Hi, we need a benchtop handler that takes chips out of their shipping tubes by gravity, passes them to a tester one at a time and sorts them into other tubes by result. The buyers are test houses and incoming-inspection labs. They run it all day and repair it themselves, so their technician should get worn test contacts out and new ones in within fifteen minutes, with hex keys.

It takes 15 input tubes and 8 output tubes and has one test site. The parts are 16-lead dual in-line packages to JEDEC MS-001: 19.2 mm long, 7.62 mm between lead rows, body 3.0 to 3.6 mm thick, up to 7 g each. Tubes are 14 x 11.2 mm outside and about 520 mm long. The operator sits in front and changes all of them from there; they may hang over the bench edge. Handling should take 2 s a part at most, even from the worst lane. That excludes the test, which can last minutes. Testers plug in with 25-way D-sub connectors. The chips are static-sensitive, so charge has to drain to earth, and a power cut must not let parts run loose.

Space is 550 mm wide, 800 deep and 900 high without the tubes, in a normal room. Two people have to lift it, so 45 kg at most. There's 120 V at the bench, 200 W for us, and no compressed air. Somebody will lean on the outer top corner of the input end; reckon with 150 N. We'll build 100 a year. It's a mid-priced machine: cost matters, but not more than uptime. We're a small machining and sheet-metal shop, and there's no money for moulds or casting tools.

# The design

**Folding the path**

A package has to slide by its own weight. I assume a friction coefficient of 0.3, to be measured. On a 35° slope that leaves 9.81 × (0.574 − 0.3 × 0.819) = 3.2 m/s².

Laid out straight, tray, site, sorter and output lanes come to about 1.13 m. At 45° that is 800 mm deep with no room for a frame, and the input tubes would be changed at the back. So I fold the path into a C: rearwards down a 35° tray, round a bend to an upright test site, round a second bend, and forwards to the operator.

The output track starts at 45° and flattens to 30° after 215 mm. At 45° all the way, its outlet would end 40 mm below the bench top; at 30° it ends about 40 mm above. The tubes then slope down past the bench edge, so the machine stands at that edge.

The bends decide whether a package jams. Their radius is 40 mm and the straight channel is 3.7 mm high. In a plain 40 mm bend the outer corners of a 3.6 mm body would need √(43.6² + 9.6²) = 44.6 mm, and the outer wall is at 43.7. I relieve the inner wall by 1.1 mm. The corners then need 43.6 mm, and the package passes with 0.1 mm to spare.

**Fifteen lanes into one, one into eight**

A funnel from 15 lanes would bring packages together at angles, where they wedge. For sorting, a tree of flaps needs seven flaps with seven drives. I use a shuttle at both places: an aluminium carriage on two hardened 8 mm rods with ball bushes, pulled by a GT2 belt from a stepper. Both share idlers, bushes and belt clamps, which keeps the spares list short. A 25-tooth pulley has a pitch radius of 7.96 mm, so a peak pull of 25 N takes 0.2 N m from motors of 0.55 N m holding torque.

The farthest input lane is 238 mm from the chute. At 500 mm/s and 10 m/s² a round trip takes about 1.05 s. Letting one package in and out adds about 0.3 s. The site and the sorter work in the meantime, so this sets the pace.

Each lane has a stop pin and a rocker. The pin slides square to the lane in a block, so the queue pushes on the block and can't lift it. The rocker presses a spring plunger on the second package and then lifts the pin from the first. Fifteen solenoids would work these; instead one rides on the shuttle and presses the rocker it stands over. The price is that its reaction bends the shuttle's rods. I estimate a pin lift of 2.0 mm in the middle lanes instead of 2.5. The pin rests 1.9 mm above the floor, so it still rises to 3.9 and clears a 3.6 mm body.

**Contacts that hold for minutes**

Pushing leads into a socket needs an insertion stroke and wears the leads. I let two jaws close from the sides, each with eight gold-plated phosphor bronze fingers. Springs shut the jaws and solenoids only open them, so a long test heats no coil and a power cut leaves the package gripped. Each finger bends 0.7 mm on its lead and presses with about 0.4 N, some 3 N for eight. Two springs of 0.336 N/mm, compressed by 6.6 mm, give 4.4 N. The housing is phenolic laminate and the jaws are acetal, both insulating and both machinable without a mould.

**Down to the tubes**

The packages ride astride 6 mm rails with their leads in slots. Two rollers with soft tyres cross the flatter part; at 0.2 m/s they brake a fast package and move a slow one on. The tyres run 2.9 mm above the rails, so they squeeze a body by 0.1 to 0.7 mm. At the outlet a sprung gate closes each lane; a tube pushed home lifts it and presses a switch, so the controller knows which tubes are there.

A full tube of 7 g packages presses with 1.9 N and overhangs far. At the outlet it lies on a steel tang that reaches 69 mm out of the block. It fills from its far end, so the worst load is the part beyond the tang: 1.47 N at 201 mm, or 295 N mm. The 7 N leaf presses 50 mm behind the tang's tip and holds 350. With a tang of 31 mm the leaf would have 12 mm and hold 84, and the tube would tip. The tips clear the bench top by 1.5 mm, so the tangs can't be much longer.

At the input the platen runs out 28 mm as a lip over the tray's front, between the corner caps. There 1.9 N at 170 mm makes 323 N mm, against 7 N × 68 mm = 476. Without the lip it would be 376 against 280. The lip ends 3.6 mm below the tops of the caps, so people still lean on those.

**Frame, and a head that draws off**

Base, uprights and bed are 10 mm aluminium plate, laser-cut and drilled in jigs. The housings are 2 mm folded steel. Slides, carriages and chute parts are milled, because their channels need true edges. At 100 a year all this suits our shop. The sliding floors, rails and track covers get black nickel, which conducts, and straps and cable cores join them to earth.

The whole tray is one head. Open slots in its side panels slide onto dowels along the direction of the lanes, so its weight seats it, and two levers clamp it.

The 150 N push acts about 430 mm ahead of the dowels and outside the right upright, whose side therefore takes 1.44 times the load: 93 N m. The dowels are 44 mm apart, or 36 mm measured along the slots, so each sees about 2.7 kN. They bear on 8 × 4.9 mm of the aluminium side panel, which makes 69 MPa; the head's own weight and full tubes add about a third. The 12 mm crossbar takes 123 N × 390 mm = 48 N m of torsion and lets the corner sink by roughly 1.5 mm. The push lands within the outer edges of the feet, so nothing tips. But the right front foot then carries 12 kg of it and a quarter of the machine's 38 kg, 21 in all, and is rated for 14.

**Wiring, building and repair**

A 24 V supply feeds a control board and a drive board in the console. Every cable leaving the console has a keyed plug. The input shuttle's wires hang in a free arch; the sorter's cable rolls in a loop between two clips.

The base is wired first, then come the housings, uprights and the bed with its sorter. The output track is built on the bench, and two shoulder screws set it to the sorter; its posts are screwed down through wide holes, so they don't fight that. Test site and head follow. For repair, the terminal cover comes off and the test site is unplugged there and from the tester. Then the head's three plugs and two levers release the head, and four screws free the test site.

**Verdicts**

- 15 input lanes, one site, 8 output lanes: met.
- Tubes changed from the front: both ends face the operator, but the input tubes enter 0.8 m above the bench and 0.6 m behind the output tubes' far ends. Few seated arms reach that far, so a lower bench or a seat to one side has to be agreed with the buyer and tested.
- Packages up to 7 g: met by calculation for tubes 11.2 mm high; tangs and lip keep full tubes from tipping.
- Bodies of 3.0 to 3.6 mm: not shown in the bends. The nominal 0.1 mm left there has to cover the tolerances of guide, posts and rail, which must be added up; then to be tested with real packages.
- 2 s a part: about 1.4 s calculated; to be tested.
- Size: met, about 485 wide over levers and screw heads, 738 deep and 817 high.
- Mass: 38 kg estimated; to be weighed.
- 120 V and 200 W: met; a 5 A fuse limits the 24 V side to 120 W. No air is used.
- 150 N on the corner: the head holds by calculation, but the right front foot is overloaded; feet rated well above 21 kg are needed.
- Power cut: met; springs or weight close every stop.
- Running all day: not shown. Eight hours at 1.4 s make some 20,000 parts; the life of contacts, solenoids and belts has to be worked out.
- Static: earth paths are in place, resistance to be tested. Hard anodising would suit the track covers for wear, but drain nothing from a body that brushes them. So they have the slides' black nickel, with the upper one's mirror strip on conductive adhesive, and how long the nickel lasts there has to be tested.
- Tester connection: met, with one 25-way socket at the site and one on the rear panel.
- Contacts in fifteen minutes: to be tested. The fingers are soldered to a card, so the technician swaps a whole jaw.
- Cost: not costed; parts and hours have to be priced before release.

Weak spots remain. The solenoid forces are calculated, and bought units must prove them; the test stop and shuttle gate start with the least. At the outlet a tube of 7 g packages holds with only a sixth of its leaf's moment to spare. A tube 0.24 mm shallower uses that up, so tubes must be measured and the leaf set lower to suit. The 1.5 mm under the tangs' tips leaves out how far the rubber feet give; whether the tips stay clear of the bench when somebody leans on the machine has to be tested; if not, the feet must be taller. The pod's and console's long sheets don't fit our tumbler, and their edges are dressed by hand.

design.py (build123d, millimetres) builds the pieces and their assembly, and ends with product, the parts list, where each made piece names the folder of its shop programs. Its other words: bodies: what moves as one, the first standing still; joins: how the copies of a body hold; joints: a tree, each at 0 in the pose drawn; stops: copies that meet at the end of a range; couples: gears, screws, belts and cables; followers: pushed along until they touch; springs: their two ends; cables: drawn only; order: each copy with the way it comes from, and how far; show: about six seconds of the product at work; carries: the load of its use; yearly: how many are made in a year; spec: the ratings, loads, sizes and flows of such a product; drives: what moves each axis; tools: tool points with their payload. Part 1 of 6:

FILE: design.py
"""Benchtop gravity-feed test handler for dual in-line packages: 15 input lanes, one test site, 8 output lanes."""

import functools
import math

from build123d import *


X, Y, Z = Vector(1, 0, 0), Vector(0, 1, 0), Vector(0, 0, 1)
UP = (Align.CENTER, Align.CENTER, Align.MIN)
DOWN = (Align.CENTER, Align.CENTER, Align.MAX)

# ---- Threads and fasteners
PITCH = {2.5: 0.45, 3: 0.5, 4: 0.7, 5: 0.8, 6: 1, 10: 1, 12: 1.5}  # fine threads: M10 of solenoid noses and the potentiometer, M12 of cable glands
CLEAR = {2.5: 2.7, 3: 3.4, 4: 4.5, 5: 5.5, 6: 6.6}
KEY = {2.5: 2, 3: 2.5, 4: 3, 5: 4}
CAP_HEAD = {2.5: 4.5, 3: 5.5, 4: 7, 5: 8.5}
CLINCH_HOLE, CLINCH_BODY = {3: 4.2, 4: 5.4}, {3: (6.3, 1.5), 4: (7.9, 2)}  # self-clinching nuts
CAP, BUTTON, SUNK, SET = "ISO4762", "ISO7380", "ISO10642", "ISO4026"

# ---- Edges that a hand meets
EDGE_BREAK, BLANK_BREAK, CORNER = 0.3, 0.5, 1  # the chamfer of milled edges, that of laser-cut plate, and the radius of corners

# ---- The lane: tooled for 16-lead packages to JEDEC MS-001 with rows 7.62 apart and a body 3.0 to 3.6 thick; other bodies take other change parts
PACKAGE_LENGTH, LEAD_PITCH, LEADS_A_SIDE = 19.2, 2.54, 8
LANE_PITCH = 17
RAIL_WIDTH, SLOT_WIDTH, SLOT_DEPTH = 6, 2.5, 5  # the rail between the lead rows, and the slots of the leads, which hang 4.3 at most
GROOVE_WIDTH, BODY_ROOM = 10, 3.7  # the channel of the body, 0.4 higher than the usual 3.3
LEAD_IN, LEAD_IN_LENGTH = 0.8, 5  # where a package is handed on, the rail is pointed and floor and roof are ramped
GAP = 0.5  # between a shuttle and the fixed lanes
INPUT_LANES = [k * LANE_PITCH for k in range(15)]
OUTPUT_LANES = [(k - 3.5) * LANE_PITCH for k in range(8)]
LAND_2, LAND_3 = 2 * LANE_PITCH, 3 * LANE_PITCH  # lands between output lanes, from the middle
LIGHT_TRAP, TRAP_DEPTH, SENSOR_GAP = 4.2, 13, 1  # each package sensor faces a deep hole across the lane, and so sees nothing in an empty one

# ---- The shipping tube of 300 mil packages, 14 x 11.2, and the leaf clips that hold it
TUBE_WIDTH, TUBE_HEIGHT, TUBE_WALL = 14.4, 11.2, 0.5
LEAF_THICK, LEAF_WIDTH, LEAF_RADIUS, LEAF_PRESS, LEAF_FLARE = 0.5, 8, 2, 1.6, (6.5, 3)  # a tube bends its leaf 1.5, which presses with 7 N

# ---- The slide path. Each station has a frame: x across, y along the path, z square to it
TRAY_SLOPE, UPPER_SLOPE, LOWER_SLOPE = 35, 45, 30
TRAY_END = (0, 440, 596)  # lower end of input lane 1
CURVE_RADIUS, CURVE_RELIEF, CHUTE_MOUTH, NOTCH_DROP = 40, 1.1, 1.4, 0.6
INPUT_POCKET, SORT_POCKET, FENCE_THICK = 25, 27, 8
SITE_HEIGHT, SITE_RUN_OUT = 467, 14
UPPER_LENGTH, LOWER_LENGTH = 215, 362
CHUTE_START, CURVE_START = INPUT_POCKET + 2 * GAP, INPUT_POCKET + FENCE_THICK + GAP
TRAY = Pos(TRAY_END) * Rot(-TRAY_SLOPE, 0, 0)  # y runs down the lanes, z = 0 is their floor
UPPER_CENTRE = (TRAY * Pos(0, CURVE_START, -CURVE_RADIUS)).position
SITE = Pos(0, UPPER_CENTRE.Y + CURVE_RADIUS, SITE_HEIGHT) * Rot(-90, 0, 0)  # y runs down, z towards the tester
SORT = SITE * Pos(0, SITE_RUN_OUT, -CURVE_RADIUS) * Rot(90 + UPPER_SLOPE, 0, 0) * Pos(0, -SORT_POCKET, -CURVE_RADIUS - BODY_ROOM)  # y runs up the track, z = 0 is the rails' top
RUN = SORT * Pos(0, -UPPER_LENGTH, 0) * Rot(LOWER_SLOPE - UPPER_SLOPE, 0, 0)  # the lower track
WORLD = Location()

# ---- Base and housings
FOOT_HEIGHT, FOOT_SEAT, PLATE = 12, 3.4, 10
BASE_TOP = FOOT_HEIGHT + PLATE
LEFT, RIGHT, BASE_DEPTH = -130, 321, 630
SHEET, SKIRT, PANEL_THICK = 2, 10, 2
WELL = 71  # half the gap between pod and console
SHELF, CONSOLE_TOP, CONSOLE_DEPTH = 153, 260, 380
SLOPE_FOOT, SLOPE_TOP = 163, 233
POD_DEPTH, POD_RADIUS, POD_FOOT, POD_GLAND_HEIGHT, GLAND_HOLE = 360, 10, 20, 60, 12.2
POD_MIDDLE = (LEFT - WELL) / 2
WRIST_POST_AT, WRIST_POST = (LEFT, 222, 114), (7, 24)
PANEL = Pos(SLOPE_FOOT, 0, SHELF) * Rot(0, -math.degrees(math.atan2(CONSOLE_TOP - SHELF, SLOPE_TOP - SLOPE_FOOT)), 0)
CONSOLE_PANEL, CONSOLE_WINDOW = (9, 120, 30, 316), (16, 113, 42, 304)
POD_PANEL, POD_WINDOW = (POD_MIDDLE - 24, POD_MIDDLE + 24, 26, 345), (POD_MIDDLE - 20, POD_MIDDLE + 20, 38, 333)
CONSOLE_PANEL_HOLES = [(x, y) for x in (15, 114) for y in (35, 311)]
POD_PANEL_HOLES = [(POD_MIDDLE + x, y) for x in (-18, 18) for y in (31, 340)]
BIN_SWITCHES = [(24 + 11.5 * k, 62) for k in range(8)]
CONSOLE_LAMPS = [(81, 146 + 44 * k) for k in range(3)]
CONSOLE_BUTTONS = [(25, 141), (25, 189)]
POD_SWITCHES = [(POD_MIDDLE + 14, 59), (POD_MIDDLE + 14, 142), (POD_MIDDLE - 3, 208)]
POD_LAMP, POD_ROCKER, POD_START, POD_STOP = (POD_MIDDLE - 3, 87), (POD_MIDDLE - 2, 137), (POD_MIDDLE - 10, 305), (POD_MIDDLE + 2, 268)
TOGGLE_HOLE, BUTTON_HOLE, LAMP_HOLE, STOP_HOLE, ROCKER_HOLE = 6.2, 7.2, 8.2, 16.2, (13, 19.2)
FEET = [(x, y) for x in (LEFT + 28, RIGHT - 30) for y in (30, BASE_DEPTH - 28)]
SKIRT_SCREW_HEIGHT = FOOT_HEIGHT + PLATE / 2
FRONT_SCREWS, SIDE_SCREWS = (120, 272), (60, 320)
POD_FOOT_HOLES = [(POD_MIDDLE + x, POD_DEPTH + 12) for x in (-16, 16)]
POD_STRIP_AT, STRIP_HOLES = (POD_MIDDLE, 270), 34
POD_STRIP_HOLES = [(POD_MIDDLE, POD_STRIP_AT[1] + y) for y in (-STRIP_HOLES, STRIP_HOLES)]
AIR_SLOTS = [(100 + 22 * k, 28) for k in range(8)]

# ---- Inside the console, and its rear panel
REAR, REAR_FLANGE = CONSOLE_DEPTH - 2, 22
REAR_SIDE_SCREWS = [(WELL, REAR - 14, SHELF - 18), (RIGHT, REAR - 14, CONSOLE_TOP - 18)]
REAR_FOOT_HOLES = [(x, REAR - 13) for x in (95, 165, 235)]
SUPPLY_AT, SUPPLY_SIZE = (255, 170), (215, 115, 30)
SUPPLY_HOLES = [(x, y) for x in (-75, 75) for y in (-25, 25)]
BOARD, BOARD_SIZE, BOARD_LIFT = 1.6, (105, 140), 10
BOARD_HOLES = [(x, y) for x in (-47.5, 47.5) for y in (-65, 0, 65)]
CONTROL_AT, DRIVE_AT = (135, 125), (135, 275)
BOARD_POSTS = [(cx + x, cy + y) for cx, cy in (CONTROL_AT, DRIVE_AT) for x, y in BOARD_HOLES]
CONTROL_PLUGS = {"drive": (0, 60), "pod": (-43, 44), "lamps": (-43, 18), "track": (-43, -32), "tester": (-8, -60), "console": (43, -32), "head": (43, 44), "encoder": (43, 17)}
DRIVE_PLUGS = {"control": (0, -60), "supply": (43, 44), "fan": (43, 20), "stop": (-43, 44), "advance": (-43, 24), "track": (-43, -24), "sort motor": (-18, 60), "input motor": (14, 60), "solenoids": (43, -24)}
PLUG_HEIGHT, PIN_PITCH = 7, 2.5
EARTH_AT, BOND_AT, LOCK_WASHER, TAG_THICK = (235, 335), (300, 305), 0.5, 0.8
REAR_STUD, CONSOLE_STUD, STUD_FLANGE = (304, REAR - SHEET, 128), (RIGHT - SHEET, 320, 45), 1
INLET_AT, INLET_CUT, INLET_SCREWS = (280, 72), (27.5, 47.5), 20  # IEC 60320 C14
FAN_AT = (268, 195)
TESTER_AT, DSUB_CUT, DSUB_SCREWS = (110, 55), (42, 12), 47.04  # 25-pin D-sub
PORTS, PORT_D, PORT_HOLE = [(x, z) for z in (110, 83) for x in (95, 122)] + [(x, 110) for x in (185, 212, 239)], 16, 16.2  # circular connectors to IEC 61076-2-106, each keyed by another blind way
PORT_FLANGE, PORT_SPIGOT, PORT_BACK, PORT_PLUG = 2, 8, 12, 55
BASE_BOND, BED_BONDS = (-98, 425), [(77, -199), (-128, -195)]  # the straps that earth bed and track

# ---- Frame
BED_TOP = -62  # under the rails of the upper track
BED_LEFT, BED_RIGHT, BED_FOOT, BED_CORNER = -144, 174, -258, -218
BED_SHOULDER, BED_NECK, BED_HEAD = 12, 70, 95
FRAME_LEFT, FRAME_RIGHT = -128, 158  # outer faces of the uprights
UPRIGHTS = (FRAME_LEFT + PLATE / 2, FRAME_RIGHT - PLATE / 2)
UPRIGHT_FRONT, UPRIGHT_BACK, EAR_FRONT, EAR_TOP = 395, 628, 563, 432
UPRIGHT_SCREWS = (415, 500, 580)
BED_SCREWS = [(x, y) for x in UPRIGHTS for y in (-105, -68, 3)]
LEVER_AT, HEAD_DOWELS, HEAD_PANEL_THICK, HEAD_PANEL_FOOT = (595, 420), (573, 617), 8, 408
DOWEL_FIT, DOWEL_SLOT, HEAD_PLAY = 8.04, 40, 0.3  # with its two levers out, the head draws off its dowels along the tray's lanes
LEG_WIDTH, LEG_THICK, LEG_FLANGE, SHORT_LEG = 110, 3, 30, -300  # where the leg's web meets the slide

# ---- Output track
TRACK_HALF, SLIDE_THICK, COVER_THICK, SIGHT_SLOT = 67, 12, 7, 3
BEND_RELIEF, BEND_RISE = 20, 1.3  # the roof rises in a ramp to the track's bend, and falls in one after it
UPPER_COVER, MIDDLE_COVER, LOWER_COVER = (-213, -6), (-179, -2), (-LOWER_LENGTH, -216)
UPPER_SIGHTS, MIDDLE_SIGHTS, LOWER_SIGHTS = ((-196, -118), (-100, -22)), ((-171, -106), (-97, -30)), ((-345, -290), (-282, -227))
UPPER_COVER_HOLES = [(-LAND_2, -14), (LAND_2, -14), (0, -198)]
MIDDLE_COVER_HOLES, LOWER_COVER_HOLES = [(0, -21), (0, -155)], [(0, -230), (0, -338)]
POST_LENGTH = -SLIDE_THICK - BED_TOP
TRACK_POSTS, TRACK_BOND, TRACK_CLIP = [(x, -195) for x in (-LAND_3, LAND_3)], (LAND_2, -165), (0, -90)
TRACK_PIN_AT, TRACK_PIN_D, TRACK_PIN_LENGTH = (-50, -8.5), 5, 20  # two shoulder screws set the upper slide to the sorter
SPLICE_SIZE, SPLICE_DOWEL, SPLICE_SCREW, SPLICES = (12, 32, 10), 10, 24, (-LAND_2, LAND_2)  # two dowelled bars join the slides under the bend
LANE_SENSOR_Y, SENSOR_BOARD_SIZE = (UPPER_SIGHTS[0][1] + UPPER_SIGHTS[1][0]) / 2, (134, 50)  # shaded by the land between the sight slots
SENSOR_WINDOW, SENSOR_ROOM, SENSOR_ROOF, SENSOR_LIFT = (9, 4), (14, 8), -6, 8
MIRROR = (130, 10, 0.3)  # in the cover, it returns the lane sensors' beams until a package breaks them
SENSOR_BOARD_HOLES, SENSOR_BOARD_Y = [(-LAND_3, -16), (LAND_3, -16)], LANE_SENSOR_Y - 9
SENSOR_BOARD_POSTS = [(x, SENSOR_BOARD_Y + y) for x, y in SENSOR_BOARD_HOLES]
ROLLERS, ROLLER_AXIS, ROLLER_D, ROLLER_ROOT, JOURNAL_D = (-187, -208), 9, 10, 8.2, 4
TYRE_GROOVE, TYRE_CORD, CORD, ROLLER_PLATE = 2.5, 2, 1.5, 3
BELT_SLOT = (14, 3)  # lets the endless advance belt through the slide
ROLLER_JOURNAL, ROLLER_SHOULDER = JOURNAL_D - 0.05, TRACK_HALF - 0.3
ROLLER_GROOVES = sorted(OUTPUT_LANES + [-LAND_2, LAND_2])
ROLLER_PLATE_HOLES = [(y, -8) for y in ROLLERS]
ADVANCE_AXIS, ADVANCE_FACE, ADVANCE_SCREWS, ADVANCE_PULLEY = -34, 24, 17, (27.5, 37.5)
PULLEY_D, PULLEY_SCREW = 11, 2.6
ADVANCE_BRACKET_HOLES = [(0, ROLLERS[0] + y) for y in (-10, 10)]

# ---- Outlet
OUTLET_HALF, OUTLET_END, OUTLET_FLOOR, OUTLET_TOP, BRIDGE_TOP = TRACK_HALF + SHEET, -411, -20, 8, 16
TONGUE, TUBE_FLOOR = 20, -6
CHEEK_HOLES = [(y, z) for z in (OUTLET_FLOOR + 5, OUTLET_TOP + 3.5) for y in (OUTLET_END + 6, -LOWER_LENGTH - 16)]
OUTLET_SCREWS = [(x, -LOWER_LENGTH + TONGUE / 2) for x in (-LAND_3, LAND_3)]
OUTLET_DOWELS = [(x, -LOWER_LENGTH + TONGUE / 2) for x in (-LAND_2, LAND_2)]
TANG_ROOT, TANG_TIP, TANG_WIDTH, TANG_TIP_WIDTH, TANG_THICK, TANG_SCREW = -385, -480, 7, 4, 5, -393  # the tips carry full tubes, and clear the bench top by 1.5
TANG_PLAY, END_PLAY, CROSS_SLOT = 0.2, 0.1, 3
GATE_PIVOT, GATE_PIN_D, GATE_THICK, GATE_ROOF, GATE_SWING = (-394, 9.5), 3, 4, 14, 5
GATE_NOSE, GATE_HEEL, GATE_RAMP = (-356, 1.8), (-364, 3.3), (4, 2.7)  # the nose lets go when the tube is within 3 of the rail
GATE_NOTCH = GATE_NOSE[0] + LOWER_LENGTH + 3  # how far the lower cover is cut back for the noses
GATE_FLAG, FLAG_WINDOW = (-376, 14), 10  # a tube lifts the flag 1.1, and presses its switch under the lamp board in by 0.9
TUBE_SWITCH, SWITCH_PLUNGER, SWITCH_COLLAR, SWITCH_TRAVEL = (4.4, 3.6, 2.8), (1.2, 2), (2, 0.4), 1.8  # the case; the plunger's diameter and how far it stands out
GATE_PIN_LENGTH, GATE_SPRING_Y = 133, -363
SPRING_BAR, SPRING_BAR_THICK = (-370, -356), 1.5
OUTLET_LEAF, LEAF_ROOT, LEAF_BAR = 19, 6.4, (9, 2)  # a leaf's reach and the height of its root; the lower edge and thickness of its bar
LEAF_SCREWS = [(k * LANE_PITCH, (LEAF_BAR[0] + BRIDGE_TOP) / 2) for k in (-3, -1, 1, 3)]
SPRING_BAR_HOLES = [(x, GATE_SPRING_Y) for x in (-LAND_3, 0, LAND_3)]
LAMP_BOARD_SIZE, LAMP_BOARD_Y, LAMP_BOARD_HOLES, LAMP_BOARD_LIFT = (134, 38), -391, [(-LAND_3, -9), (LAND_3, -9)], 3
LAMP_BOARD_POSTS = [(x, LAMP_BOARD_Y + y) for x, y in LAMP_BOARD_HOLES]
SPRING_D, SPRING_WIRE, SPRING_COILS, SPRING_FREE, SPRING_FITTED = 3.6, 0.3, 6, 10, 7

# ---- Parts that both shuttles share
ROD_D, CARRIAGE_HALF, BUFFER, BUFFER_D, BUFFER_BORE = 8, 13, 3, 18, 7.7
BELT_PITCH, BELT_WIDTH, BELT_BACK, BELT_LAND, BELT_TOOTH, PULLEY_TEETH = 2, 6, 0.38, 0.25, (1.2, 0.6, 0.7), 25  # GT2; a tooth's root, tip and height
PITCH_RADIUS = PULLEY_TEETH * BELT_PITCH / (2 * math.pi)
HUB_D, HUB_LENGTH, HUB_SCREW, FLANGE_D, FLANGE_THICK, PULLEY_FACE = 18, 7, 3.5, 20, 1, 7
PULLEY_MIDDLE, BELT_CLAMP, GUARD = HUB_LENGTH + FLANGE_THICK + PULLEY_FACE / 2, (12, 20, 3), 1.5
IDLER_SLEEVE, FLAT, SLIP, CHAMFER = 14, 0.5, 0.02, 0.4
CLAMP_SIZE, CLAMP_HOLES = (10, 20, 2), 6.5
SOLENOID_D, SOLENOID_LENGTH, NOSE_D, NOSE_LENGTH, SOLENOID_STROKE = 16, 32, 10, 6, 3.5
PIN_D, PUSH_PIN, PULL_PIN = 3, 15.5, 28.4
CORE_D, CORE_LENGTH, CORE_BACK = 7, 12, -28
JAW_SOLENOID_D, JAW_SOLENOID_LENGTH = 20, 40
JAW_CORE_D, JAW_CORE_LENGTH = 9, 22
POLE_ANGLE = 60  # the solenoids of jaws and singulator start under load, so their poles are conical
SENSOR_LENGTH, THIN_NUT = 16, 2

# ---- Sorter
SORT_PLATE_X, SORT_RODS, SORT_ROD_Z = 77, (-17, 24), -27
SORT_TRAVEL = SORT_PLATE_X - BUFFER - CARRIAGE_HALF
SORT_MOTOR, SORT_IDLER_X, SORT_BELT_Z = (118, 50), -100, -25
NEMA23, NEMA23_LENGTH, NEMA23_HOLES, NEMA23_PILOT, NEMA23_SHAFT = 56.4, 41, 47.14, 38.1, 6.35
ENCODER, IDLER_POST = 12, SORT_BELT_Z - IDLER_SLEEVE // 2 - BED_TOP
MOTOR_PLATE, MOTOR_PLATE_THICK = (88, 148, -43, 93), 5
MOTOR_POSTS = [(SORT_MOTOR[0] + x, y) for x in (-21, 21) for y in (-12, 85)]
SORT_PLATE_FEET = (-15, 75)
SORT_BODY = (-34, SORT_MOTOR[1] - PITCH_RADIUS - BELT_BACK, -39, -13)
MOTOR_GUARD_FOOT, MOTOR_GUARD_HOLES = (80, 170, -56), [(x, -50) for x in (98, 138)]
MOTOR_GUARD_TAB, MOTOR_GUARD_NUT = (18, 22), (MOTOR_PLATE[1] - 11.5, 50)  # a second foot, folded inward and screwed from under the bed
IDLER_GUARD, IDLER_GUARD_HALF, IDLER_GUARD_HOLES = (-120, -89), 14, [(x, SORT_MOTOR[1] - 24) for x in (-113, -96)]
SORT_DECK, SORT_BACK_TOP = BODY_ROOM - 0.4, -15
SORT_GATE_Y, SOLENOID_SEAT = 3.5, -26
ROOF_RAMP = (14, 1.4)  # lets in a package whose tail is still in the curve
STRIP_THICK, ROOF_THICK, ROOF_WIDTH = 5, 8, 21
ROOF_TOP = BODY_ROOM + STRIP_THICK + ROOF_THICK
ROOF_HOLES, ROOF_END_HOLES, ROOF_SENSOR = [(x, 8) for x in (-41, 0, 41)], (5.5, 16), (0, 16)
STAY_AT, STAY_D, SORT_HOME = (25, 22.5), 8, (4, -20)

# ---- Test site
TEST_PLATE, TEST_PLATE_Z, TEST_PLATE_THICK = (-60, 27), 22, 8
TEST_PLATE_HOLES, TEST_SOCKET_AT = (-18, 17), (45, -43)
HOUSING_HALF, HOUSING_Y, HOUSING_BACK = 30, (-24, 21), -3
HOUSING_POSTS = [(x, y) for x in (-25, 25) for y in (-18, 15)]
RAIL_BACK, RAIL_DEPTH, RAIL_HOLES, GUIDE_BACK, GUIDE_HOLES = 23.5, 14, (-45, 5), -12, (-19, -10)
RAIL_PLAY = 0.1
STOP_Y, SITE_SENSOR_Y = (PACKAGE_LENGTH + PIN_D) / 2, -2
LAND_END, SENSOR_WELL = 2, 9  # the guide's land ends before a package's nose meets the curve
JAW_X, JAW_HALF, JAW_FLOOR, JAW_AXIS, JAW_STROKE, CARD_Z = (10, 18), 13, -18, -11, 2.4, 16  # springs shut the jaws; the solenoids only open them, for 0.25 s a package
JAW_GAP, JAW_SOCKET, JAW_LOCK, JAW_GROOVE = 0.3, 6, 15, (2.2, 3)  # the solenoid's air gap when open; the plunger bottoms in the jaw, and a set screw enters its groove
JAW_SPRING_D, JAW_SPRING_WIRE, JAW_SPRING_COILS, JAW_SPRING_FREE, JAW_SPRINGS = 4.6, 0.4, 9, 15, (-9, 9)  # two give 4.4 N shut and 6 N open
COMB_X, COMB_UNDER, COMB_SLOT, COMB_SQUEEZE = 7.5, 4, 1.5, 0.03  # the card clamps each finger's root in a slot of the jaw
CARD_X, CARD_HALF, CARD_HOLES, HEADER_X, HEADER_ROOM = (7, 18), 16.5, [(10.5, -13.5), (10.5, 13.5)], 15, (24, 3)
FINGER_X, FINGER_THICK, FINGER_KNEE, FINGER_TIP, FINGER_TAIL = 6, 0.3, 6.8, (3.2, 2.8), 10.8  # open, a finger is outside the lead slots; shut, it bends 0.7 on the lead's shoulder and presses with 0.37 N
FINGER_WIDTH, FINGER_TIP_WIDTH, FINGER_ROOT_WIDTH, FINGER_TAIL_WIDTH = 2, 1.2, 1.45, 0.8
FINGERS = [(k - (LEADS_A_SIDE - 1) / 2) * LEAD_PITCH for k in range(LEADS_A_SIDE)]
FINGER_HOLE, COMB_FLOOR = 1.4, CARD_Z - FINGER_THICK + COMB_SQUEEZE

# ---- Head and tray
TRAY_LEFT, TRAY_RIGHT, TRAY_FRONT, TRAY_BOTTOM, TRAY_RIM, SHELL, SHELL_END = -55, 293, -354, -49, -4, 1.5, -18
TRAY_MIDDLE = (TRAY_LEFT + TRAY_RIGHT) / 2
ARMS = (TRAY_LEFT + 8, TRAY_RIGHT - 8)
BAR_TOP, BAR_THICK, BAR_LEFT, BAR_FRONT = TRAY_BOTTOM + SHELL, 12, -141, SHELL_END + 1
BAR_UNDER = BAR_TOP - BAR_THICK
BAR_WAIST, BAR_BACK, BAR_LEFT_BACK, BAR_LEDGE = 50, 90, 76, 64
HEAD_PANELS = (FRAME_LEFT - HEAD_PANEL_THICK / 2, FRAME_RIGHT + HEAD_PLAY + HEAD_PANEL_THICK / 2)
HEAD_PANEL_SCREWS, ARM_SCREWS = (-3, 49, 67), (-9, 17)
PLATEN_UNDER = BODY_ROOM - PLATE
PLATEN_SCREWS = [(x, y) for x in ARMS for y in (-275, -150, -30)]
SHELL_SCREWS = [(x, y) for x in ARMS for y in (-334, -28)]
CAP_WIDTH, CAP_LENGTH, CAP_TOP, CAP_HOLES = -TRAY_LEFT - TUBE_WIDTH / 2, 60, 22, (-18, 18)  # the caps guide the outer tubes
CAP_WALL, CAP_SOLID = 4, 14
CAP_Y = TRAY_FRONT + CAP_LENGTH / 2
LAMP_SLOT, LAMP_SLOT_WIDTH, LAMP_AT, LAMP_ARM_THICK = (-20, 263), 14, (-9, -223), 2
TRAY_SWITCHES, TICK_Z, TICK_SIZE = [(TRAY_MIDDLE + x, -283) for x in (-153, 153)], -33, (1.2, 6, 0.3)
GUIDE_PLATE_X, TRAY_COVER, TRAY_COVER_THICK = (-12, 250), (-290, -55.5), 8
TRAY_LANDS = [INPUT_LANES[k] + LANE_PITCH / 2 for k in (0, 4, 9, 13)]
TRAY_COVER_HOLES, HOOD_HOLES, PLATEN_BOND = [(x, -75) for x in TRAY_LANDS], [(x, -279) for x in TRAY_LANDS], (-28, -70)
SEAT_FLOOR, SEAT_CORNER, SEAT_OPENING, SEAT_APRON = 0.1 - TUBE_WALL, 3, 6, 2.5  # a tube lies on its back against the cover, its floor 0.1 over the lane's, and stays there while the lane empties
INPUT_LEAF, INPUT_REST, COVER_TOP = 22, TRAY_FRONT - 26, BODY_ROOM + TRAY_COVER_THICK
HOOD_X, HOOD_Y, HOOD_THICK, HOOD_RELIEF = (-6.5, 244.5), (-326, -268), 6, 3
BLOCK_Y, BLOCK_TOP, ROCKER_FLOOR = (-55, -GAP), 18, 10
BLOCK_HOLES = [(x, y) for x in TRAY_LANDS for y in (-49, -11.5)]
ROCKER_PIVOT, ROCKER_THICK, ROCKER_TOP, ROCKER_SHAFT_D, ROCKER_SHAFT_LENGTH = (-22, 16), 5, 21, 4, 256
GRIP_Y, PUSH_Y, ROCKER_SEAT, ROCKER_SWING = -33, -41, 9, 8.5
LANE_STOP_Y, LANE_STOP_TIP, LANE_STOP_LIFT, LANE_STOP_NECK, LANE_STOP_COLLAR = -4, 1.9, 2.5, (2.4, 12, 17), (5, 2)  # it slides square to the lane, so the queue's blow goes into the block and can't lift it
GRIP_WINDOW, ROCKER_PLAY = (6.5, 3.6), 0.4
KEEPERS = [INPUT_LANES[k] + LANE_PITCH / 2 for k in (1, 6, 12)]
KEEPER_SCREWS = [(x, ROCKER_PIVOT[0] + y) for x in KEEPERS for y in (-CLAMP_HOLES, CLAMP_HOLES)]
INPUT_RODS, INPUT_ROD_Z, INPUT_BELT_Y, INPUT_MOTOR_X = (-12, 8), -26, 35, -81
INPUT_TRAVEL = (-4, ARMS[1] - PLATE / 2 - BUFFER - CARRIAGE_HALF)
LONG_BUFFER = INPUT_TRAVEL[0] - CARRIAGE_HALF - ARMS[0] - PLATE / 2
INPUT_BODY, INPUT_HOME = (-23, -43, -15), (-2, -20)  # front, bottom and top of the carriage's body
NEMA17, NEMA17_LENGTH, NEMA17_HOLES, NEMA17_PILOT, NEMA17_SHAFT = 42.3, 48, 31, 22, 5
INPUT_MOTOR_Y, INPUT_LEDGE = 16, INPUT_ROD_Z - PITCH_RADIUS - BELT_BACK
BELT_GUARDS, BELT_GUARD_LENGTH, BELT_GUARD_WALL, BELT_GUARD_HOLES = (INPUT_MOTOR_X, TRAY_RIGHT - 22), 44, INPUT_BELT_Y + 13, [(-13, 57), (13, 57)]
BELT_GUARD_SCREWS = [(middle + x, y) for middle in BELT_GUARDS for x, y in BELT_GUARD_HOLES]
BRACKET_HOLES, BRACKET_SLOT = [(INPUT_MOTOR_X + x, 36) for x in (-12, 12)], 9
SELECTOR_FOOT, SELECTOR_TOP, SELECTOR_SENSOR = 12, ROCKER_TOP + 0.8 + PUSH_PIN, 14  # the plunger passes 0.8 over the rockers
SELECTOR_POST, SELECTOR_REACH, SELECTOR_THICK = 8.5, PUSH_Y - 11, 8
SELECTOR_HOLES = [(x, y) for x in (-9.5, 9.5) for y in (13, 20.5)]
SELECTOR_CLIP = (-7.5, SELECTOR_POST, SELECTOR_TOP - SELECTOR_THICK / 2)
LAMP_ARM_HOLES = [(-8, -2), (8, -2)]
KNOB_D, KNOB_LENGTH, KNOB_BEVEL, KNOB_SCREW = 22, 14, 2, 5
LONG_STUD, SHORT_STUD, GRIP_RELIEF, GRIP_WASHER = (5, 3.8, 10), (4, 3, 6), 1.5, 1  # thread, its relief, and length
END_KNOB, END_KNOB_NECK, END_KNOB_STUD, END_KNOB_AT = (25, 13), (10, 8), 8, (TRAY_RIGHT, 32, BAR_TOP - BAR_THICK / 2)
TERMINAL_COVER_X, TERMINAL_COVER_Y, TERMINAL_COVER_Z = (-54, 46), (-42, 22), -80
TERMINAL_COVER_HOLES, TERMINAL_HOLES = [(-35, 33), (27, 33)], [(-STRIP_HOLES, 4), (STRIP_HOLES, 4)]
STRIP_WAYS = [4 * k - 26 for k in range(14)]
STRIP_PLUGS, STRIP_PLUG = (-20, -4, 20), (15.5, 8)  # test site, tray and shuttle each end in a keyed plug
LOOM_X, LOOM_Y, LOOM_D, LOOM_WALL, LOOM_HOLES = (77, 182), 25, 22, 1.5, (90, 145)
LOOM_BORE = LOOM_D - 2 * LOOM_WALL
CLIP_SCREWS = [(x, 72) for x in (194, 237, 278)]  # for the clips of the three hanging cables
LOOP_HOLE, SWITCH_WIRE_HOLE = (125, 72), (-34, -10)  # cable ways
LONG_GRIP, SHORT_GRIP, LONG_GRIP_AT, SHORT_GRIP_AT = (8, 70), (6, 28), (0, -58), (243, BAR_UNDER + 5)

# ---- Units on the bed
COUNTER_AT, COUNTER_HOLES, SPEED_AT = (-98, -140), 22, (-97, -228)
CONNECTOR_AT, CONNECTOR_HOLES, PLUG_AT, PLUG_HOLE = (108, -135), 25, (88, -243), 12
BED_CLIPS, CLIP_REACH, CLIP_AXIS = [(-104, -92), (102, -78)], 9, 4.5
FLEX_D, FLEX_REACH, FLEX_BEND_X = 3, 7, -40  # the sort shuttle's cable rolls in a loop between two clips that grip it
FLEX_Y = SORT_BODY[0] - FLEX_D / 2 - 1
GATE_CLIP, SHUTTLE_CLIP = (0, FLEX_Y - FLEX_REACH), (0, SORT_BODY[0], SORT_ROD_Z)
COUNTER_SCREWS = [(COUNTER_AT[0], COUNTER_AT[1] + y) for y in (-COUNTER_HOLES, COUNTER_HOLES)]
CONNECTOR_SCREWS = [(CONNECTOR_AT[0], CONNECTOR_AT[1] + y) for y in (-CONNECTOR_HOLES, CONNECTOR_HOLES)]
PLUG_SCREWS = [(PLUG_AT[0] + x, PLUG_AT[1]) for x in (-PLUG_HOLE, PLUG_HOLE)]

# ---- Fan and ball bush, as sold
FAN_S = 80  # side of the square frame
FAN_T = 25  # depth of the frame
FAN_P = 71.5  # pitch of the four screw holes
FAN_HOLE = 4.3  # screw hole
FAN_FL = 4  # thickness of each of the two flanges
FAN_BORE = 76.4  # air duct's inner diameter
FAN_HUB = 35  # rotor hub's diameter
FAN_BLADES = 7  # blades
FAN_ARMS = 4  # struts that hold the motor
FAN_ARM = 3  # depth of the struts
FAN_WIRE = 1.4  # lead's outer diameter
BUSH_D, BUSH_LENGTH, BUSH_SPAN, BUSH_GROOVE, BUSH_ROOT = 15, 24, 17.5, 1.1, 14.3
BUSH_SEAT = BUSH_D + 0.03  # for retaining compound, since a press fit would pinch the balls


# ---- Helpers
def at(frame, *point):
    """A station's point in the product's frame."""
    return list((frame * Pos(*point)).position)


def way(frame, direction):
    """A station's direction in the product's frame."""
    return list((frame * Pos(direction)).position - frame.position)


def side(frame, y, z, seen_from=WORLD):
    """A station's (y, z), as another station sees it."""
    return tuple((seen_from.inverse() * frame * Pos(0, y, z)).position)[1:]


def level(points, z):
    return [(x, y, z) for x, y in points]


def across(points, x):
    return [(x, y, z) for y, z in points]


def square(pitch, x=0, y=0):
    return [(x + i * pitch / 2, y + j * pitch / 2) for i in (-1, 1) for j in (-1, 1)]


def facing(point, out):
    """A place whose z points along out."""
    return Plane(point, x_dir=Y if abs(Vector(out).X) > 0.5 else X, z_dir=out).location


def block(x0, x1, y0, y1, z0, z1, mode=Mode.ADD):
    with Locations(((x0 + x1) / 2, (y0 + y1) / 2, (z0 + z1) / 2)):
        Box(abs(x1 - x0), abs(y1 - y0), abs(z1 - z0), mode=mode)


def rod(d, z0, z1, mode=Mode.ADD):
    with Locations((0, 0, min(z0, z1))):
        Cylinder(d / 2, abs(z1 - z0), align=UP, mode=mode)


def drill(d, mouths, out, depth):
    with Locations(*[facing(p, out) for p in mouths]):
        Cylinder(d / 2, depth, align=DOWN, mode=Mode.SUBTRACT)


def seat(d, mouths, out, depth):
    """A reamed or bored hole right through, with a lead-in at both ends."""
    drill(d, mouths, out, depth)
    with Locations(*[facing(p, -Vector(out)) for p in mouths], *[facing(Vector(p) - Vector(out) * depth, out) for p in mouths]):
        Cone(d / 2 + CHAMFER, d / 2, CHAMFER, align=UP, mode=Mode.SUBTRACT)


def countersink(size, mouths, out, depth):
    """For a screw to ISO 10642."""
    with Locations(*[facing(p, out) for p in mouths]):
        CounterSinkHole(CLEAR[size] / 2, 1.12 * size, depth, counter_sink_angle=90)


def tap_blind(size, mouths, out, depth):
    """A thread to depth, in a core hole that is three pitches deeper and ends in the drill's point."""
    core, floor = size - PITCH[size], depth + 3 * PITCH[size]
    drill(size, mouths, out, depth)
    drill(core, mouths, out, floor)
    with Locations(*[facing(Vector(p) - Vector(out) * floor, -Vector(out)) for p in mouths]):
        Cone(core / 2, 0, core / 2 * math.tan(math.radians(20)), align=UP, mode=Mode.SUBTRACT)


def slots(middles, length, width, angle, z0, z1):
    """Round-ended slots between two heights."""
    with BuildSketch(Plane.XY.offset(z0)) as outline:
        with Locations(*middles):
            SlotOverall(length, width, rotation=angle)
    extrude(outline.sketch, amount=z1 - z0, mode=Mode.SUBTRACT)


def shaft_groove(x, y, length, d, z0, z1):
    """A groove along x that ends in cross slots, whose flat walls keep the shaft from wandering."""
    slots([(x, y)], length, d, 0, z0, z1)
    slots([(x + s * (length / 2 + END_PLAY - d / 2), y) for s in (-1, 1)], 2 * CROSS_SLOT + d, d, 90, z0, z1)


def window(x0, x1, y0, y1, radius, plane, depth):
    with BuildSketch(plane) as outline:
        with Locations(((x0 + x1) / 2, (y0 + y1) / 2)):
            RectangleRounded(x1 - x0, y1 - y0, radius)
    extrude(outline.sketch, amount=depth, mode=Mode.SUBTRACT)


def break_edges(faces, size):
    """Chamfers the outlines and windows of flat faces; holes are drilled afterwards."""
    chamfer([edge for face in faces for edge in face.edges()], size)


def both_sides(plate, axis):
    layers = plate.faces().group_by(axis)
    return layers[0] + layers[-1]


def outline(corners):
    """A face through corners (u, v) or (u, v, radius)."""
    points = [c[:2] for c in corners]
    turn = sum(a[0] * b[1] - a[1] * b[0] for a, b in zip(points, points[1:] + points[:1]))
    with BuildSketch() as face:
        Polygon(*(points if turn > 0 else points[::-1]), align=None)
        for corner in corners:
            if len(corner) == 3:
                fillet(face.vertices().sort_by_distance((*corner[:2], 0))[0], corner[2])
    return face.sketch


def folded(points, thick, radii=None):
    """The section of a folded sheet: one face runs through points, and the metal lies to its left."""
    points = [Vector(p) for p in points]
    runs = [(b - a).normalized() for a, b in zip(points, points[1:])]
    near, far = [], []
    for k, p in enumerate(points):
        before, after = runs[max(k - 1, 0)], runs[min(k, len(runs) - 1)]
        q = p + Z.cross(before + after) * (thick / (1 + before.dot(after)))
        if k in (0, len(runs)):
            near.append((p.X, p.Y))
            far.append((q.X, q.Y))
        else:
            radius, left = radii[k - 1] if radii else thick, before.cross(after).Z > 0
            near.append((p.X, p.Y, radius + thick * left))
            far.append((q.X, q.Y, radius + thick * (not left)))
    return outline(near + far[::-1])


def lead_slots(lanes, entry, leave, z0, z1):
    """Two slots a lane leave its rail standing; the rail is pointed at its entry."""
    inner, outer, taper = RAIL_WIDTH / 2, RAIL_WIDTH / 2 + SLOT_WIDTH, entry + math.copysign(LEAD_IN_LENGTH, leave - entry)
    with BuildSketch(Plane.XY.offset(z0)) as pair:
        with Locations(*[(x, 0) for x in lanes]):
            for s in (-1, 1):
                add(outline([(s * outer, entry), (s * outer, leave), (s * inner, leave), (s * inner, taper), (s * (inner - LEAD_IN), entry)]))
    extrude(pair.sketch, amount=z1 - z0, dir=Z, mode=Mode.SUBTRACT)


def channels(lanes, width, y0, y1, z0, z1):
    with Locations(*[(x, 0, 0) for x in lanes]):
        block(-width / 2, width / 2, y0, y1, z0, z1, Mode.SUBTRACT)


def ramps(lanes, width, entry, run, z, fall):
    """In each lane the face at z starts `fall` off its height, and reaches it `run` further along y."""
    with BuildSketch(*[Plane.YZ.offset(x) for x in lanes]) as wedges:
        add(outline([(entry, z), (entry + run, z), (entry, z + fall)]))
    extrude(wedges.sketch, amount=width / 2, both=True, mode=Mode.SUBTRACT)


def seat_point(upper, y, z=-SLIDE_THICK):
    """A point so far from the track's bend, under the upper or the lower slide, as the lower sees it."""
    return side(SORT, y - UPPER_LENGTH, z, RUN) if upper else (-y, z)


def leaf_gaps(lanes, y0, y1, z0, z1):
    """Leaves one leaf of a comb standing over each lane."""
    channels([x - LANE_PITCH / 2 for x in lanes] + [lanes[-1] + LANE_PITCH / 2], LANE_PITCH - LEAF_WIDTH, y0, y1, z0, z1)


def leg_way(web):
    """The middle of the leg's cable way, on its front."""
    y, z = side(RUN, web, -SLIDE_THICK)
    return 0, y, (z + BASE_TOP) / 2


def leg_holes(web):
    """Screw places of the leg: under the lower slide, and on the base."""
    return [(x, web + 0.6 * LEG_FLANGE) for x in (-LAND_2, LAND_2)], [(x, side(RUN, web, -SLIDE_THICK)[0] - 0.6 * LEG_FLANGE) for x in (-LAND_2, LAND_2)]


LEG_TOPS, LEG_FEET = leg_holes(SHORT_LEG)
UPPER_SPLICE_DOWELS, UPPER_SPLICE_SCREWS, LOWER_SPLICE_DOWELS, LOWER_SPLICE_SCREWS = [[(x, y) for x in SPLICES] for y in (SPLICE_DOWEL - UPPER_LENGTH, SPLICE_SCREW - UPPER_LENGTH, -SPLICE_DOWEL, -SPLICE_SCREW)]
SUPPLY_SCREWS = [(SUPPLY_AT[0] + y, SUPPLY_AT[1] + x) for x, y in SUPPLY_HOLES]


# ==== Base and housings
def make_base_plate():
    with BuildPart() as plate:
        with BuildSketch(Plane.XY.offset(FOOT_HEIGHT)):
            add(outline([(LEFT, SHEET, CORNER), (RIGHT - SHEET, SHEET, CORNER), (RIGHT - SHEET, BASE_DEPTH, 10), (LEFT, BASE_DEPTH, 10)]))
        extrude(amount=PLATE)
        slots(AIR_SLOTS, 30, 10, 90, FOOT_HEIGHT, BASE_TOP)
        break_edges(both_sides(plate, Axis.Z), BLANK_BREAK)
        drill(5, level(FEET, BASE_TOP), Z, PLATE)
        drill(4, level(REAR_FOOT_HOLES + POD_FOOT_HOLES + [EARTH_AT, BOND_AT, BASE_BOND], BASE_TOP), Z, PLATE)
        drill(3, level(BOARD_POSTS + POD_STRIP_HOLES, BASE_TOP), Z, PLATE)
        drill(CLEAR[5], [(x, y, BASE_TOP) for x in UPRIGHTS for y in UPRIGHT_SCREWS], Z, PLATE)
        drill(CLEAR[4], level(LEG_FEET + SUPPLY_SCREWS, BASE_TOP), Z, PLATE)
        tap_blind(3, [(x, SHEET, SKIRT_SCREW_HEIGHT) for x in (POD_MIDDLE, *FRONT_SCREWS)], -Y, 7)
        tap_blind(3, [(RIGHT - SHEET, y, SKIRT_SCREW_HEIGHT) for y in SIDE_SCREWS], X, 7)
    return plate.part


def make_console_wrap():
    with BuildPart() as wrap:
        with BuildSketch(Plane.XZ.offset(-SHEET)):
            add(folded([(RIGHT, SKIRT), (RIGHT, CONSOLE_TOP), (SLOPE_TOP, CONSOLE_TOP), (SLOPE_FOOT, SHELF), (WELL, SHELF), (WELL, BASE_TOP)], SHEET))
        extrude(amount=SHEET - CONSOLE_DEPTH)
        window(*CONSOLE_WINDOW, 4, Plane(PANEL), -SHEET)
        drill(CLINCH_HOLE[3], [at(PANEL, x, y, 0) for x, y in CONSOLE_PANEL_HOLES], way(PANEL, Z), SHEET + 1)
        drill(CLEAR[3], [(RIGHT, y, SKIRT_SCREW_HEIGHT) for y in SIDE_SCREWS] + REAR_SIDE_SCREWS[1:], X, SHEET)
        drill(CLEAR[3], REAR_SIDE_SCREWS[:1], -X, SHEET)
    return wrap.part


def make_console_front():
    with BuildPart() as front:
        with BuildSketch(Plane.XZ):
            add(outline([(RIGHT, SKIRT), (RIGHT, CONSOLE_TOP, 2 * SHEET), (SLOPE_TOP, CONSOLE_TOP, 2 * SHEET), (SLOPE_FOOT, SHELF, SHEET), (WELL, SHELF, 2 * SHEET), (WELL, SKIRT)]))
        extrude(amount=-SHEET)
        drill(CLEAR[3], [(x, 0, SKIRT_SCREW_HEIGHT) for x in FRONT_SCREWS], -Y, SHEET)
    return front.part


def make_rear_panel():
    inset, knee, front = SHEET + GAP, BASE_TOP + 2 * SHEET, REAR - REAR_FLANGE
    left, right = WELL + 3 * SHEET, RIGHT - 3 * SHEET  # where the side flanges' bends begin
    with BuildPart() as panel:
        with BuildSketch(Plane.XZ.offset(-REAR)):
            add(outline([(right, knee), (right, CONSOLE_TOP - inset), (SLOPE_TOP + 1.5, CONSOLE_TOP - inset, 3), (SLOPE_FOOT + 1.5, SHELF - inset, 3), (left, SHELF - inset), (left, knee)]))
            with Locations(INLET_AT):
                RectangleRounded(*INLET_CUT, 1, mode=Mode.SUBTRACT)
            with Locations(TESTER_AT):
                RectangleRounded(*DSUB_CUT, 2, mode=Mode.SUBTRACT)
            with Locations(*PORTS):
                Circle(PORT_HOLE / 2, mode=Mode.SUBTRACT)
            for k in range(-4, 5):  # the fan's grille
                with Locations((FAN_AT[0], FAN_AT[1] + 8 * k)):
                    SlotOverall(round(2 * math.sqrt((FAN_BORE / 2) ** 2 - (8 * k) ** 2)), 5, mode=Mode.SUBTRACT)
        extrude(amount=SHEET)
        with BuildSketch(Plane.YZ.offset(left + SHEET)):
            add(folded([(front, BASE_TOP), (REAR, BASE_TOP), (REAR, knee + 1)], SHEET))
        extrude(amount=right - left - 2 * SHEET)
        for top, flange in ((SHELF, [(left + 1, REAR), (WELL + SHEET, REAR), (WELL + SHEET, front)]), (CONSOLE_TOP, [(RIGHT - SHEET, front), (RIGHT - SHEET, REAR), (right - 1, REAR)])):
            with BuildSketch(Plane.XY.offset(knee + SHEET)):
                add(folded(flange, SHEET))
            extrude(amount=top - knee - 4 * SHEET)
        drill(CLEAR[4], level(REAR_FOOT_HOLES, BASE_TOP + SHEET), Z, SHEET)
        drill(CLEAR[4], [(x, REAR, z) for x, z in square(FAN_P, *FAN_AT)], Y, SHEET)
        drill(CLEAR[3], [(x + s * reach, REAR, z) for (x, z), reach in ((INLET_AT, INLET_SCREWS), (TESTER_AT, DSUB_SCREWS / 2)) for s in (-1, 1)], Y, SHEET)
        for mouth, s in zip(REAR_SIDE_SCREWS, (-1, 1)):
            drill(CLINCH_HOLE[3], [mouth], X * s, 2 * SHEET)
    return panel.part


def make_pod_wrap():
    with BuildPart() as wrap:
        with BuildSketch(Plane.YZ.offset(LEFT)):
            add(folded([(POD_DEPTH + POD_FOOT, BASE_TOP + SHEET), (POD_DEPTH, BASE_TOP + SHEET), (POD_DEPTH, SHELF), (0, SHELF), (0, SKIRT)], SHEET, (SHEET, SHEET, POD_RADIUS)))
        extrude(amount=-WELL - LEFT)
        window(*POD_WINDOW, 4, Plane.XY.offset(SHELF), -SHEET)
        drill(CLINCH_HOLE[3], level(POD_PANEL_HOLES, SHELF), Z, SHEET)
        drill(CLEAR[4], level(POD_FOOT_HOLES, BASE_TOP + SHEET), Z, SHEET)
        drill(CLEAR[3], [(POD_MIDDLE, 0, SKIRT_SCREW_HEIGHT)], -Y, SHEET)
        drill(GLAND_HOLE, [(POD_MIDDLE, POD_DEPTH, POD_GLAND_HEIGHT)], Y, SHEET)
    return wrap.part


def make_pod_side():
    with BuildPart() as wall:
        with BuildSketch(Plane.YZ):
            add(outline([(SHEET, BASE_TOP), (POD_DEPTH - SHEET, BASE_TOP), (POD_DEPTH - SHEET, SHELF - SHEET, SHEET), (SHEET, SHELF - SHEET, POD_RADIUS)]))
        extrude(amount=SHEET)
    return wall.part


def control_panel(size, holes):
    """A black plate with rounded corners; holes: diameter and places."""
    x0, x1, y0, y1 = size
    with BuildPart() as panel:
        with BuildSketch():
            with Locations(((x0 + x1) / 2, (y0 + y1) / 2)):
                RectangleRounded(x1 - x0, y1 - y0, 2)
            for d, places in holes:
                with Locations(*places):
                    Circle(d / 2, mode=Mode.SUBTRACT)
        extrude(amount=PANEL_THICK)
    return panel.part


def make_console_panel():
    return control_panel(CONSOLE_PANEL, [(CLEAR[3], CONSOLE_PANEL_HOLES), (TOGGLE_HOLE, BIN_SWITCHES), (LAMP_HOLE, CONSOLE_LAMPS), (BUTTON_HOLE, CONSOLE_BUTTONS)])


def make_pod_panel():
    with BuildPart() as panel:
        add(control_panel(POD_PANEL, [(CLEAR[3], POD_PANEL_HOLES), (TOGGLE_HOLE, POD_SWITCHES), (LAMP_HOLE, [POD_LAMP]), (BUTTON_HOLE, [POD_START]), (STOP_HOLE, [POD_STOP])]))
        with Locations(POD_ROCKER):
            Box(*ROCKER_HOLE, PANEL_THICK, align=UP, mode=Mode.SUBTRACT)
    return panel.part

# ==== Frame
def make_upright():
    under = BED_TOP - PLATE
    y0, z0 = side(SORT, 0, under)
    rise = math.tan(math.radians(UPPER_SLOPE))
    slope = lambda y: z0 + (y - y0) * rise
    with BuildPart() as upright:
        with BuildSketch(Plane.YZ):
            add(outline([(UPRIGHT_FRONT, BASE_TOP, CORNER), (UPRIGHT_BACK, BASE_TOP, CORNER), (UPRIGHT_BACK, EAR_TOP, 6), (EAR_FRONT, EAR_TOP, 6), (EAR_FRONT, slope(EAR_FRONT)), (UPRIGHT_FRONT, slope(UPRIGHT_FRONT), 6)]))
            add(outline([(UPRIGHT_FRONT + 45, 75, 15), (UPRIGHT_BACK - 45, 75, 15), (UPRIGHT_BACK - 45, slope(UPRIGHT_BACK - 45) - 70, 15), (UPRIGHT_FRONT + 45, slope(UPRIGHT_FRONT + 45) - 70, 15)]), mode=Mode.SUBTRACT)
        extrude(amount=PLATE / 2, both=True)
        break_edges(both_sides(upright, Axis.X), BLANK_BREAK)
        drill(6, across([LEVER_AT], PLATE / 2), X, PLATE)
        seat(7.98, [(PLATE / 2, y, LEVER_AT[1]) for y in HEAD_DOWELS], X, PLATE)
        tap_blind(5, [(0, y, BASE_TOP) for y in UPRIGHT_SCREWS], -Z, 12)
        tap_blind(5, [at(SORT, 0, y, under) for _, y in BED_SCREWS[:3]], way(SORT, Z), 12)
    return upright.part


def make_bed():
    neck_left, neck_right = -SORT_PLATE_X - PLATE - 1, FRAME_RIGHT - PLATE - 1
    with BuildPart() as bed:
        with BuildSketch(Plane.XY.offset(BED_TOP)):
            add(outline([(BED_LEFT + 21, BED_FOOT, 4), (BED_RIGHT - 21, BED_FOOT, 4), (BED_RIGHT, BED_CORNER, 4), (BED_RIGHT, BED_SHOULDER, 3), (FRAME_RIGHT, BED_SHOULDER, 3), (FRAME_RIGHT, BED_NECK, 3), (neck_right, BED_NECK, 3),
                         (neck_right, BED_HEAD, 3), (neck_left, BED_HEAD, 3), (neck_left, BED_NECK, 3), (FRAME_LEFT, BED_NECK, 3), (FRAME_LEFT, BED_SHOULDER, 3), (BED_LEFT, BED_SHOULDER, 3), (BED_LEFT, BED_CORNER, 4)]))
        extrude(amount=-PLATE)
        slots([(0, -150)], 50, 20, 0, BED_TOP - PLATE, BED_TOP)  # cable way
        break_edges(both_sides(bed, Axis.Z), BLANK_BREAK)
        drill(CLEAR[5], level(BED_SCREWS + [(s * (SORT_PLATE_X + PLATE / 2), y) for s in (-1, 1) for y in SORT_PLATE_FEET], BED_TOP), Z, PLATE)
        drill(CLEAR[5], level(TRACK_POSTS, BED_TOP), Z, PLATE)  # wide, since the sorter sets the slide's place
        drill(4, level(MOTOR_POSTS + BED_CLIPS + BED_BONDS + MOTOR_GUARD_HOLES + IDLER_GUARD_HOLES + [GATE_CLIP, (SORT_IDLER_X, SORT_MOTOR[1])], BED_TOP), Z, PLATE)
        drill(3, level(COUNTER_SCREWS + CONNECTOR_SCREWS + PLUG_SCREWS, BED_TOP), Z, PLATE)
        drill(CLEAR[4], level([MOTOR_GUARD_NUT], BED_TOP), Z, PLATE)
        drill(NOSE_D, level([SPEED_AT], BED_TOP), Z, PLATE)
    return bed.part


def make_short_leg():
    top, (y, z) = side(RUN, SHORT_LEG + LEG_FLANGE, -SLIDE_THICK), side(RUN, SHORT_LEG, -SLIDE_THICK)
    with BuildPart() as bracket:
        with BuildSketch(Plane.YZ):
            add(folded([top, (y, z), (y, BASE_TOP + LEG_THICK), (y - LEG_FLANGE, BASE_TOP + LEG_THICK)], LEG_THICK))
        extrude(amount=LEG_WIDTH / 2, both=True)
        drill(CLEAR[4], [at(RUN, *p, 1 - SLIDE_THICK) for p in LEG_TOPS], way(RUN, Z), LEG_THICK + 2)
        drill(CLINCH_HOLE[4], level(LEG_FEET, BASE_TOP), -Z, LEG_THICK)
        drill(LOOM_BORE, [leg_way(SHORT_LEG)], -Y, LEG_THICK)
    return bracket.part


# ==== Output track
def make_upper_slide():
    with BuildPart() as slide:
        block(-TRACK_HALF, TRACK_HALF, -UPPER_LENGTH, 0, -SLIDE_THICK, 0)
        lead_slots(OUTPUT_LANES, 0, -UPPER_LENGTH, -SLOT_DEPTH, 0)
        ramps(OUTPUT_LANES, GROOVE_WIDTH, 0, -LEAD_IN_LENGTH, 0, -LEAD_IN)
        slots([(x, LANE_SENSOR_Y) for x in OUTPUT_LANES], *SENSOR_WINDOW, 90, SENSOR_ROOF, 0)  # the lane sensors look through these
        slots([(x, LANE_SENSOR_Y) for x in OUTPUT_LANES], *SENSOR_ROOM, 90, -SLIDE_THICK, SENSOR_ROOF)
        drill(4, level(TRACK_POSTS + UPPER_SPLICE_SCREWS + [TRACK_BOND], 0), Z, SLIDE_THICK)
        drill(3, level(UPPER_COVER_HOLES + SENSOR_BOARD_POSTS, 0), Z, SLIDE_THICK)
        seat(3.03, level(UPPER_SPLICE_DOWELS, 0), Z, SLIDE_THICK)
        for s in (-1, 1):
            tap_blind(4, across([TRACK_PIN_AT], s * TRACK_HALF), X * s, 9)
    return slide.part


def make_lower_slide():
    with BuildPart() as slide:
        block(-TRACK_HALF, TRACK_HALF, -LOWER_LENGTH, 0, -SLIDE_THICK, 0)
        lead_slots(OUTPUT_LANES, 0, -LOWER_LENGTH, -SLOT_DEPTH, 0)
        ramps(OUTPUT_LANES, GROOVE_WIDTH, 0, -LEAD_IN_LENGTH, 0, -LEAD_IN)
        slots([(LAND_2, ROLLERS[0])], *BELT_SLOT, 90, -SLIDE_THICK, 0)
        drill(4, level(LEG_TOPS + OUTLET_SCREWS + ADVANCE_BRACKET_HOLES + LOWER_SPLICE_SCREWS + [TRACK_CLIP], 0), Z, SLIDE_THICK)
        drill(3, level(MIDDLE_COVER_HOLES + LOWER_COVER_HOLES, 0), Z, SLIDE_THICK)
        seat(3.03, level(OUTLET_DOWELS + LOWER_SPLICE_DOWELS, 0), Z, SLIDE_THICK)
        for s in (-1, 1):
            tap_blind(3, across(ROLLER_PLATE_HOLES, s * TRACK_HALF), X * s, 8)
    return slide.part


def make_splice_bar():
    width, reach, depth = SPLICE_SIZE
    under, lean = -SLIDE_THICK - depth, math.tan(math.radians(UPPER_SLOPE - LOWER_SLOPE) / 2)
    with BuildPart() as bar:
        with BuildSketch(Plane.YZ):
            add(outline([seat_point(False, reach), (SLIDE_THICK * lean, -SLIDE_THICK, 5.5), seat_point(True, reach), seat_point(True, reach, under), (-under * lean, under), seat_point(False, reach, under)]))
        extrude(amount=width / 2, both=True)
        for upper, up in ((False, Z), (True, way(RUN.inverse() * SORT, Z))):
            seat(2.98, across([seat_point(upper, SPLICE_DOWEL)], 0), up, depth)
            drill(CLEAR[4], across([seat_point(upper, SPLICE_SCREW)], 0), up, depth)
    return bar.part


def track_cover(ends, sights, holes, relief=None, notches=None):
    with BuildPart() as cover:
        block(-TRACK_HALF, TRACK_HALF, *ends, 0, COVER_THICK)
        fillet(cover.edges().filter_by(Axis.Z), CORNER)
        channels(OUTPUT_LANES, GROOVE_WIDTH, *ends, 0, BODY_ROOM)
        if relief is not None:
            ramps(OUTPUT_LANES, GROOVE_WIDTH, *relief, BODY_ROOM, BEND_RISE)
        for y0, y1 in sights:
            slots([(x, (y0 + y1) / 2) for x in OUTPUT_LANES], y1 - y0, SIGHT_SLOT, 90, 0, COVER_THICK)
        if notches is not None:  # for the gates' noses
            slots([(x, notches) for x in OUTPUT_LANES], 2 * GATE_NOTCH, GATE_THICK + GAP, 90, 0, COVER_THICK)
        break_edges(cover.faces().group_by(Axis.Z)[-1], EDGE_BREAK)
        drill(CLEAR[3], level(holes, COVER_THICK), Z, COVER_THICK)
    return cover.part


def make_upper_cover():
    with BuildPart() as cover:
        add(track_cover(UPPER_COVER, UPPER_SIGHTS, UPPER_COVER_HOLES, (UPPER_COVER[0], BEND_RELIEF)))
        ramps(OUTPUT_LANES, GROOVE_WIDTH, UPPER_COVER[1], -LEAD_IN_LENGTH, BODY_ROOM, LEAD_IN)
        channels([0], 2 * TRACK_HALF, LANE_SENSOR_Y - MIRROR[1] / 2 - GAP, LANE_SENSOR_Y + MIRROR[1] / 2 + GAP, 0, BODY_ROOM + MIRROR[2])  # the mirror lies flush with the roof
    return cover.part


def make_middle_cover():
    return track_cover(MIDDLE_COVER, MIDDLE_SIGHTS, MIDDLE_COVER_HOLES, (MIDDLE_COVER[1], -BEND_RELIEF))


def make_lower_cover():
    return track_cover(LOWER_COVER, LOWER_SIGHTS, LOWER_COVER_HOLES, notches=LOWER_COVER[0])


def make_roller():
    end = TRACK_HALF + ROLLER_PLATE
    with BuildPart() as roller:
        rod(ROLLER_D, -ROLLER_SHOULDER, ROLLER_SHOULDER)
        rod(ROLLER_JOURNAL, -end, end)
        chamfer(roller.edges().filter_by(GeomType.CIRCLE).filter_by(lambda e: abs(e.center().Z) > end - 0.1), 0.3)
        with Locations(*[(0, 0, z) for z in ROLLER_GROOVES]):
            Cylinder(ROLLER_D, TYRE_GROOVE, mode=Mode.SUBTRACT)
            Cylinder(ROLLER_ROOT / 2, TYRE_GROOVE)
    return roller.part


def make_roller_plate():
    front, back = ROLLERS[1] - 7, ROLLERS[0] + 7
    with BuildPart() as plate:
        with BuildSketch(Plane.YZ):
            add(outline([(front, -14, 2), (back, -14, 2), (back, ROLLER_AXIS + 6, 5), (front, ROLLER_AXIS + 6, 5)]))
        extrude(amount=ROLLER_PLATE)
        seat(JOURNAL_D, [(0, y, ROLLER_AXIS) for y in ROLLERS], -X, ROLLER_PLATE)
        countersink(3, across(ROLLER_PLATE_HOLES, ROLLER_PLATE), X, ROLLER_PLATE)
    return plate.part
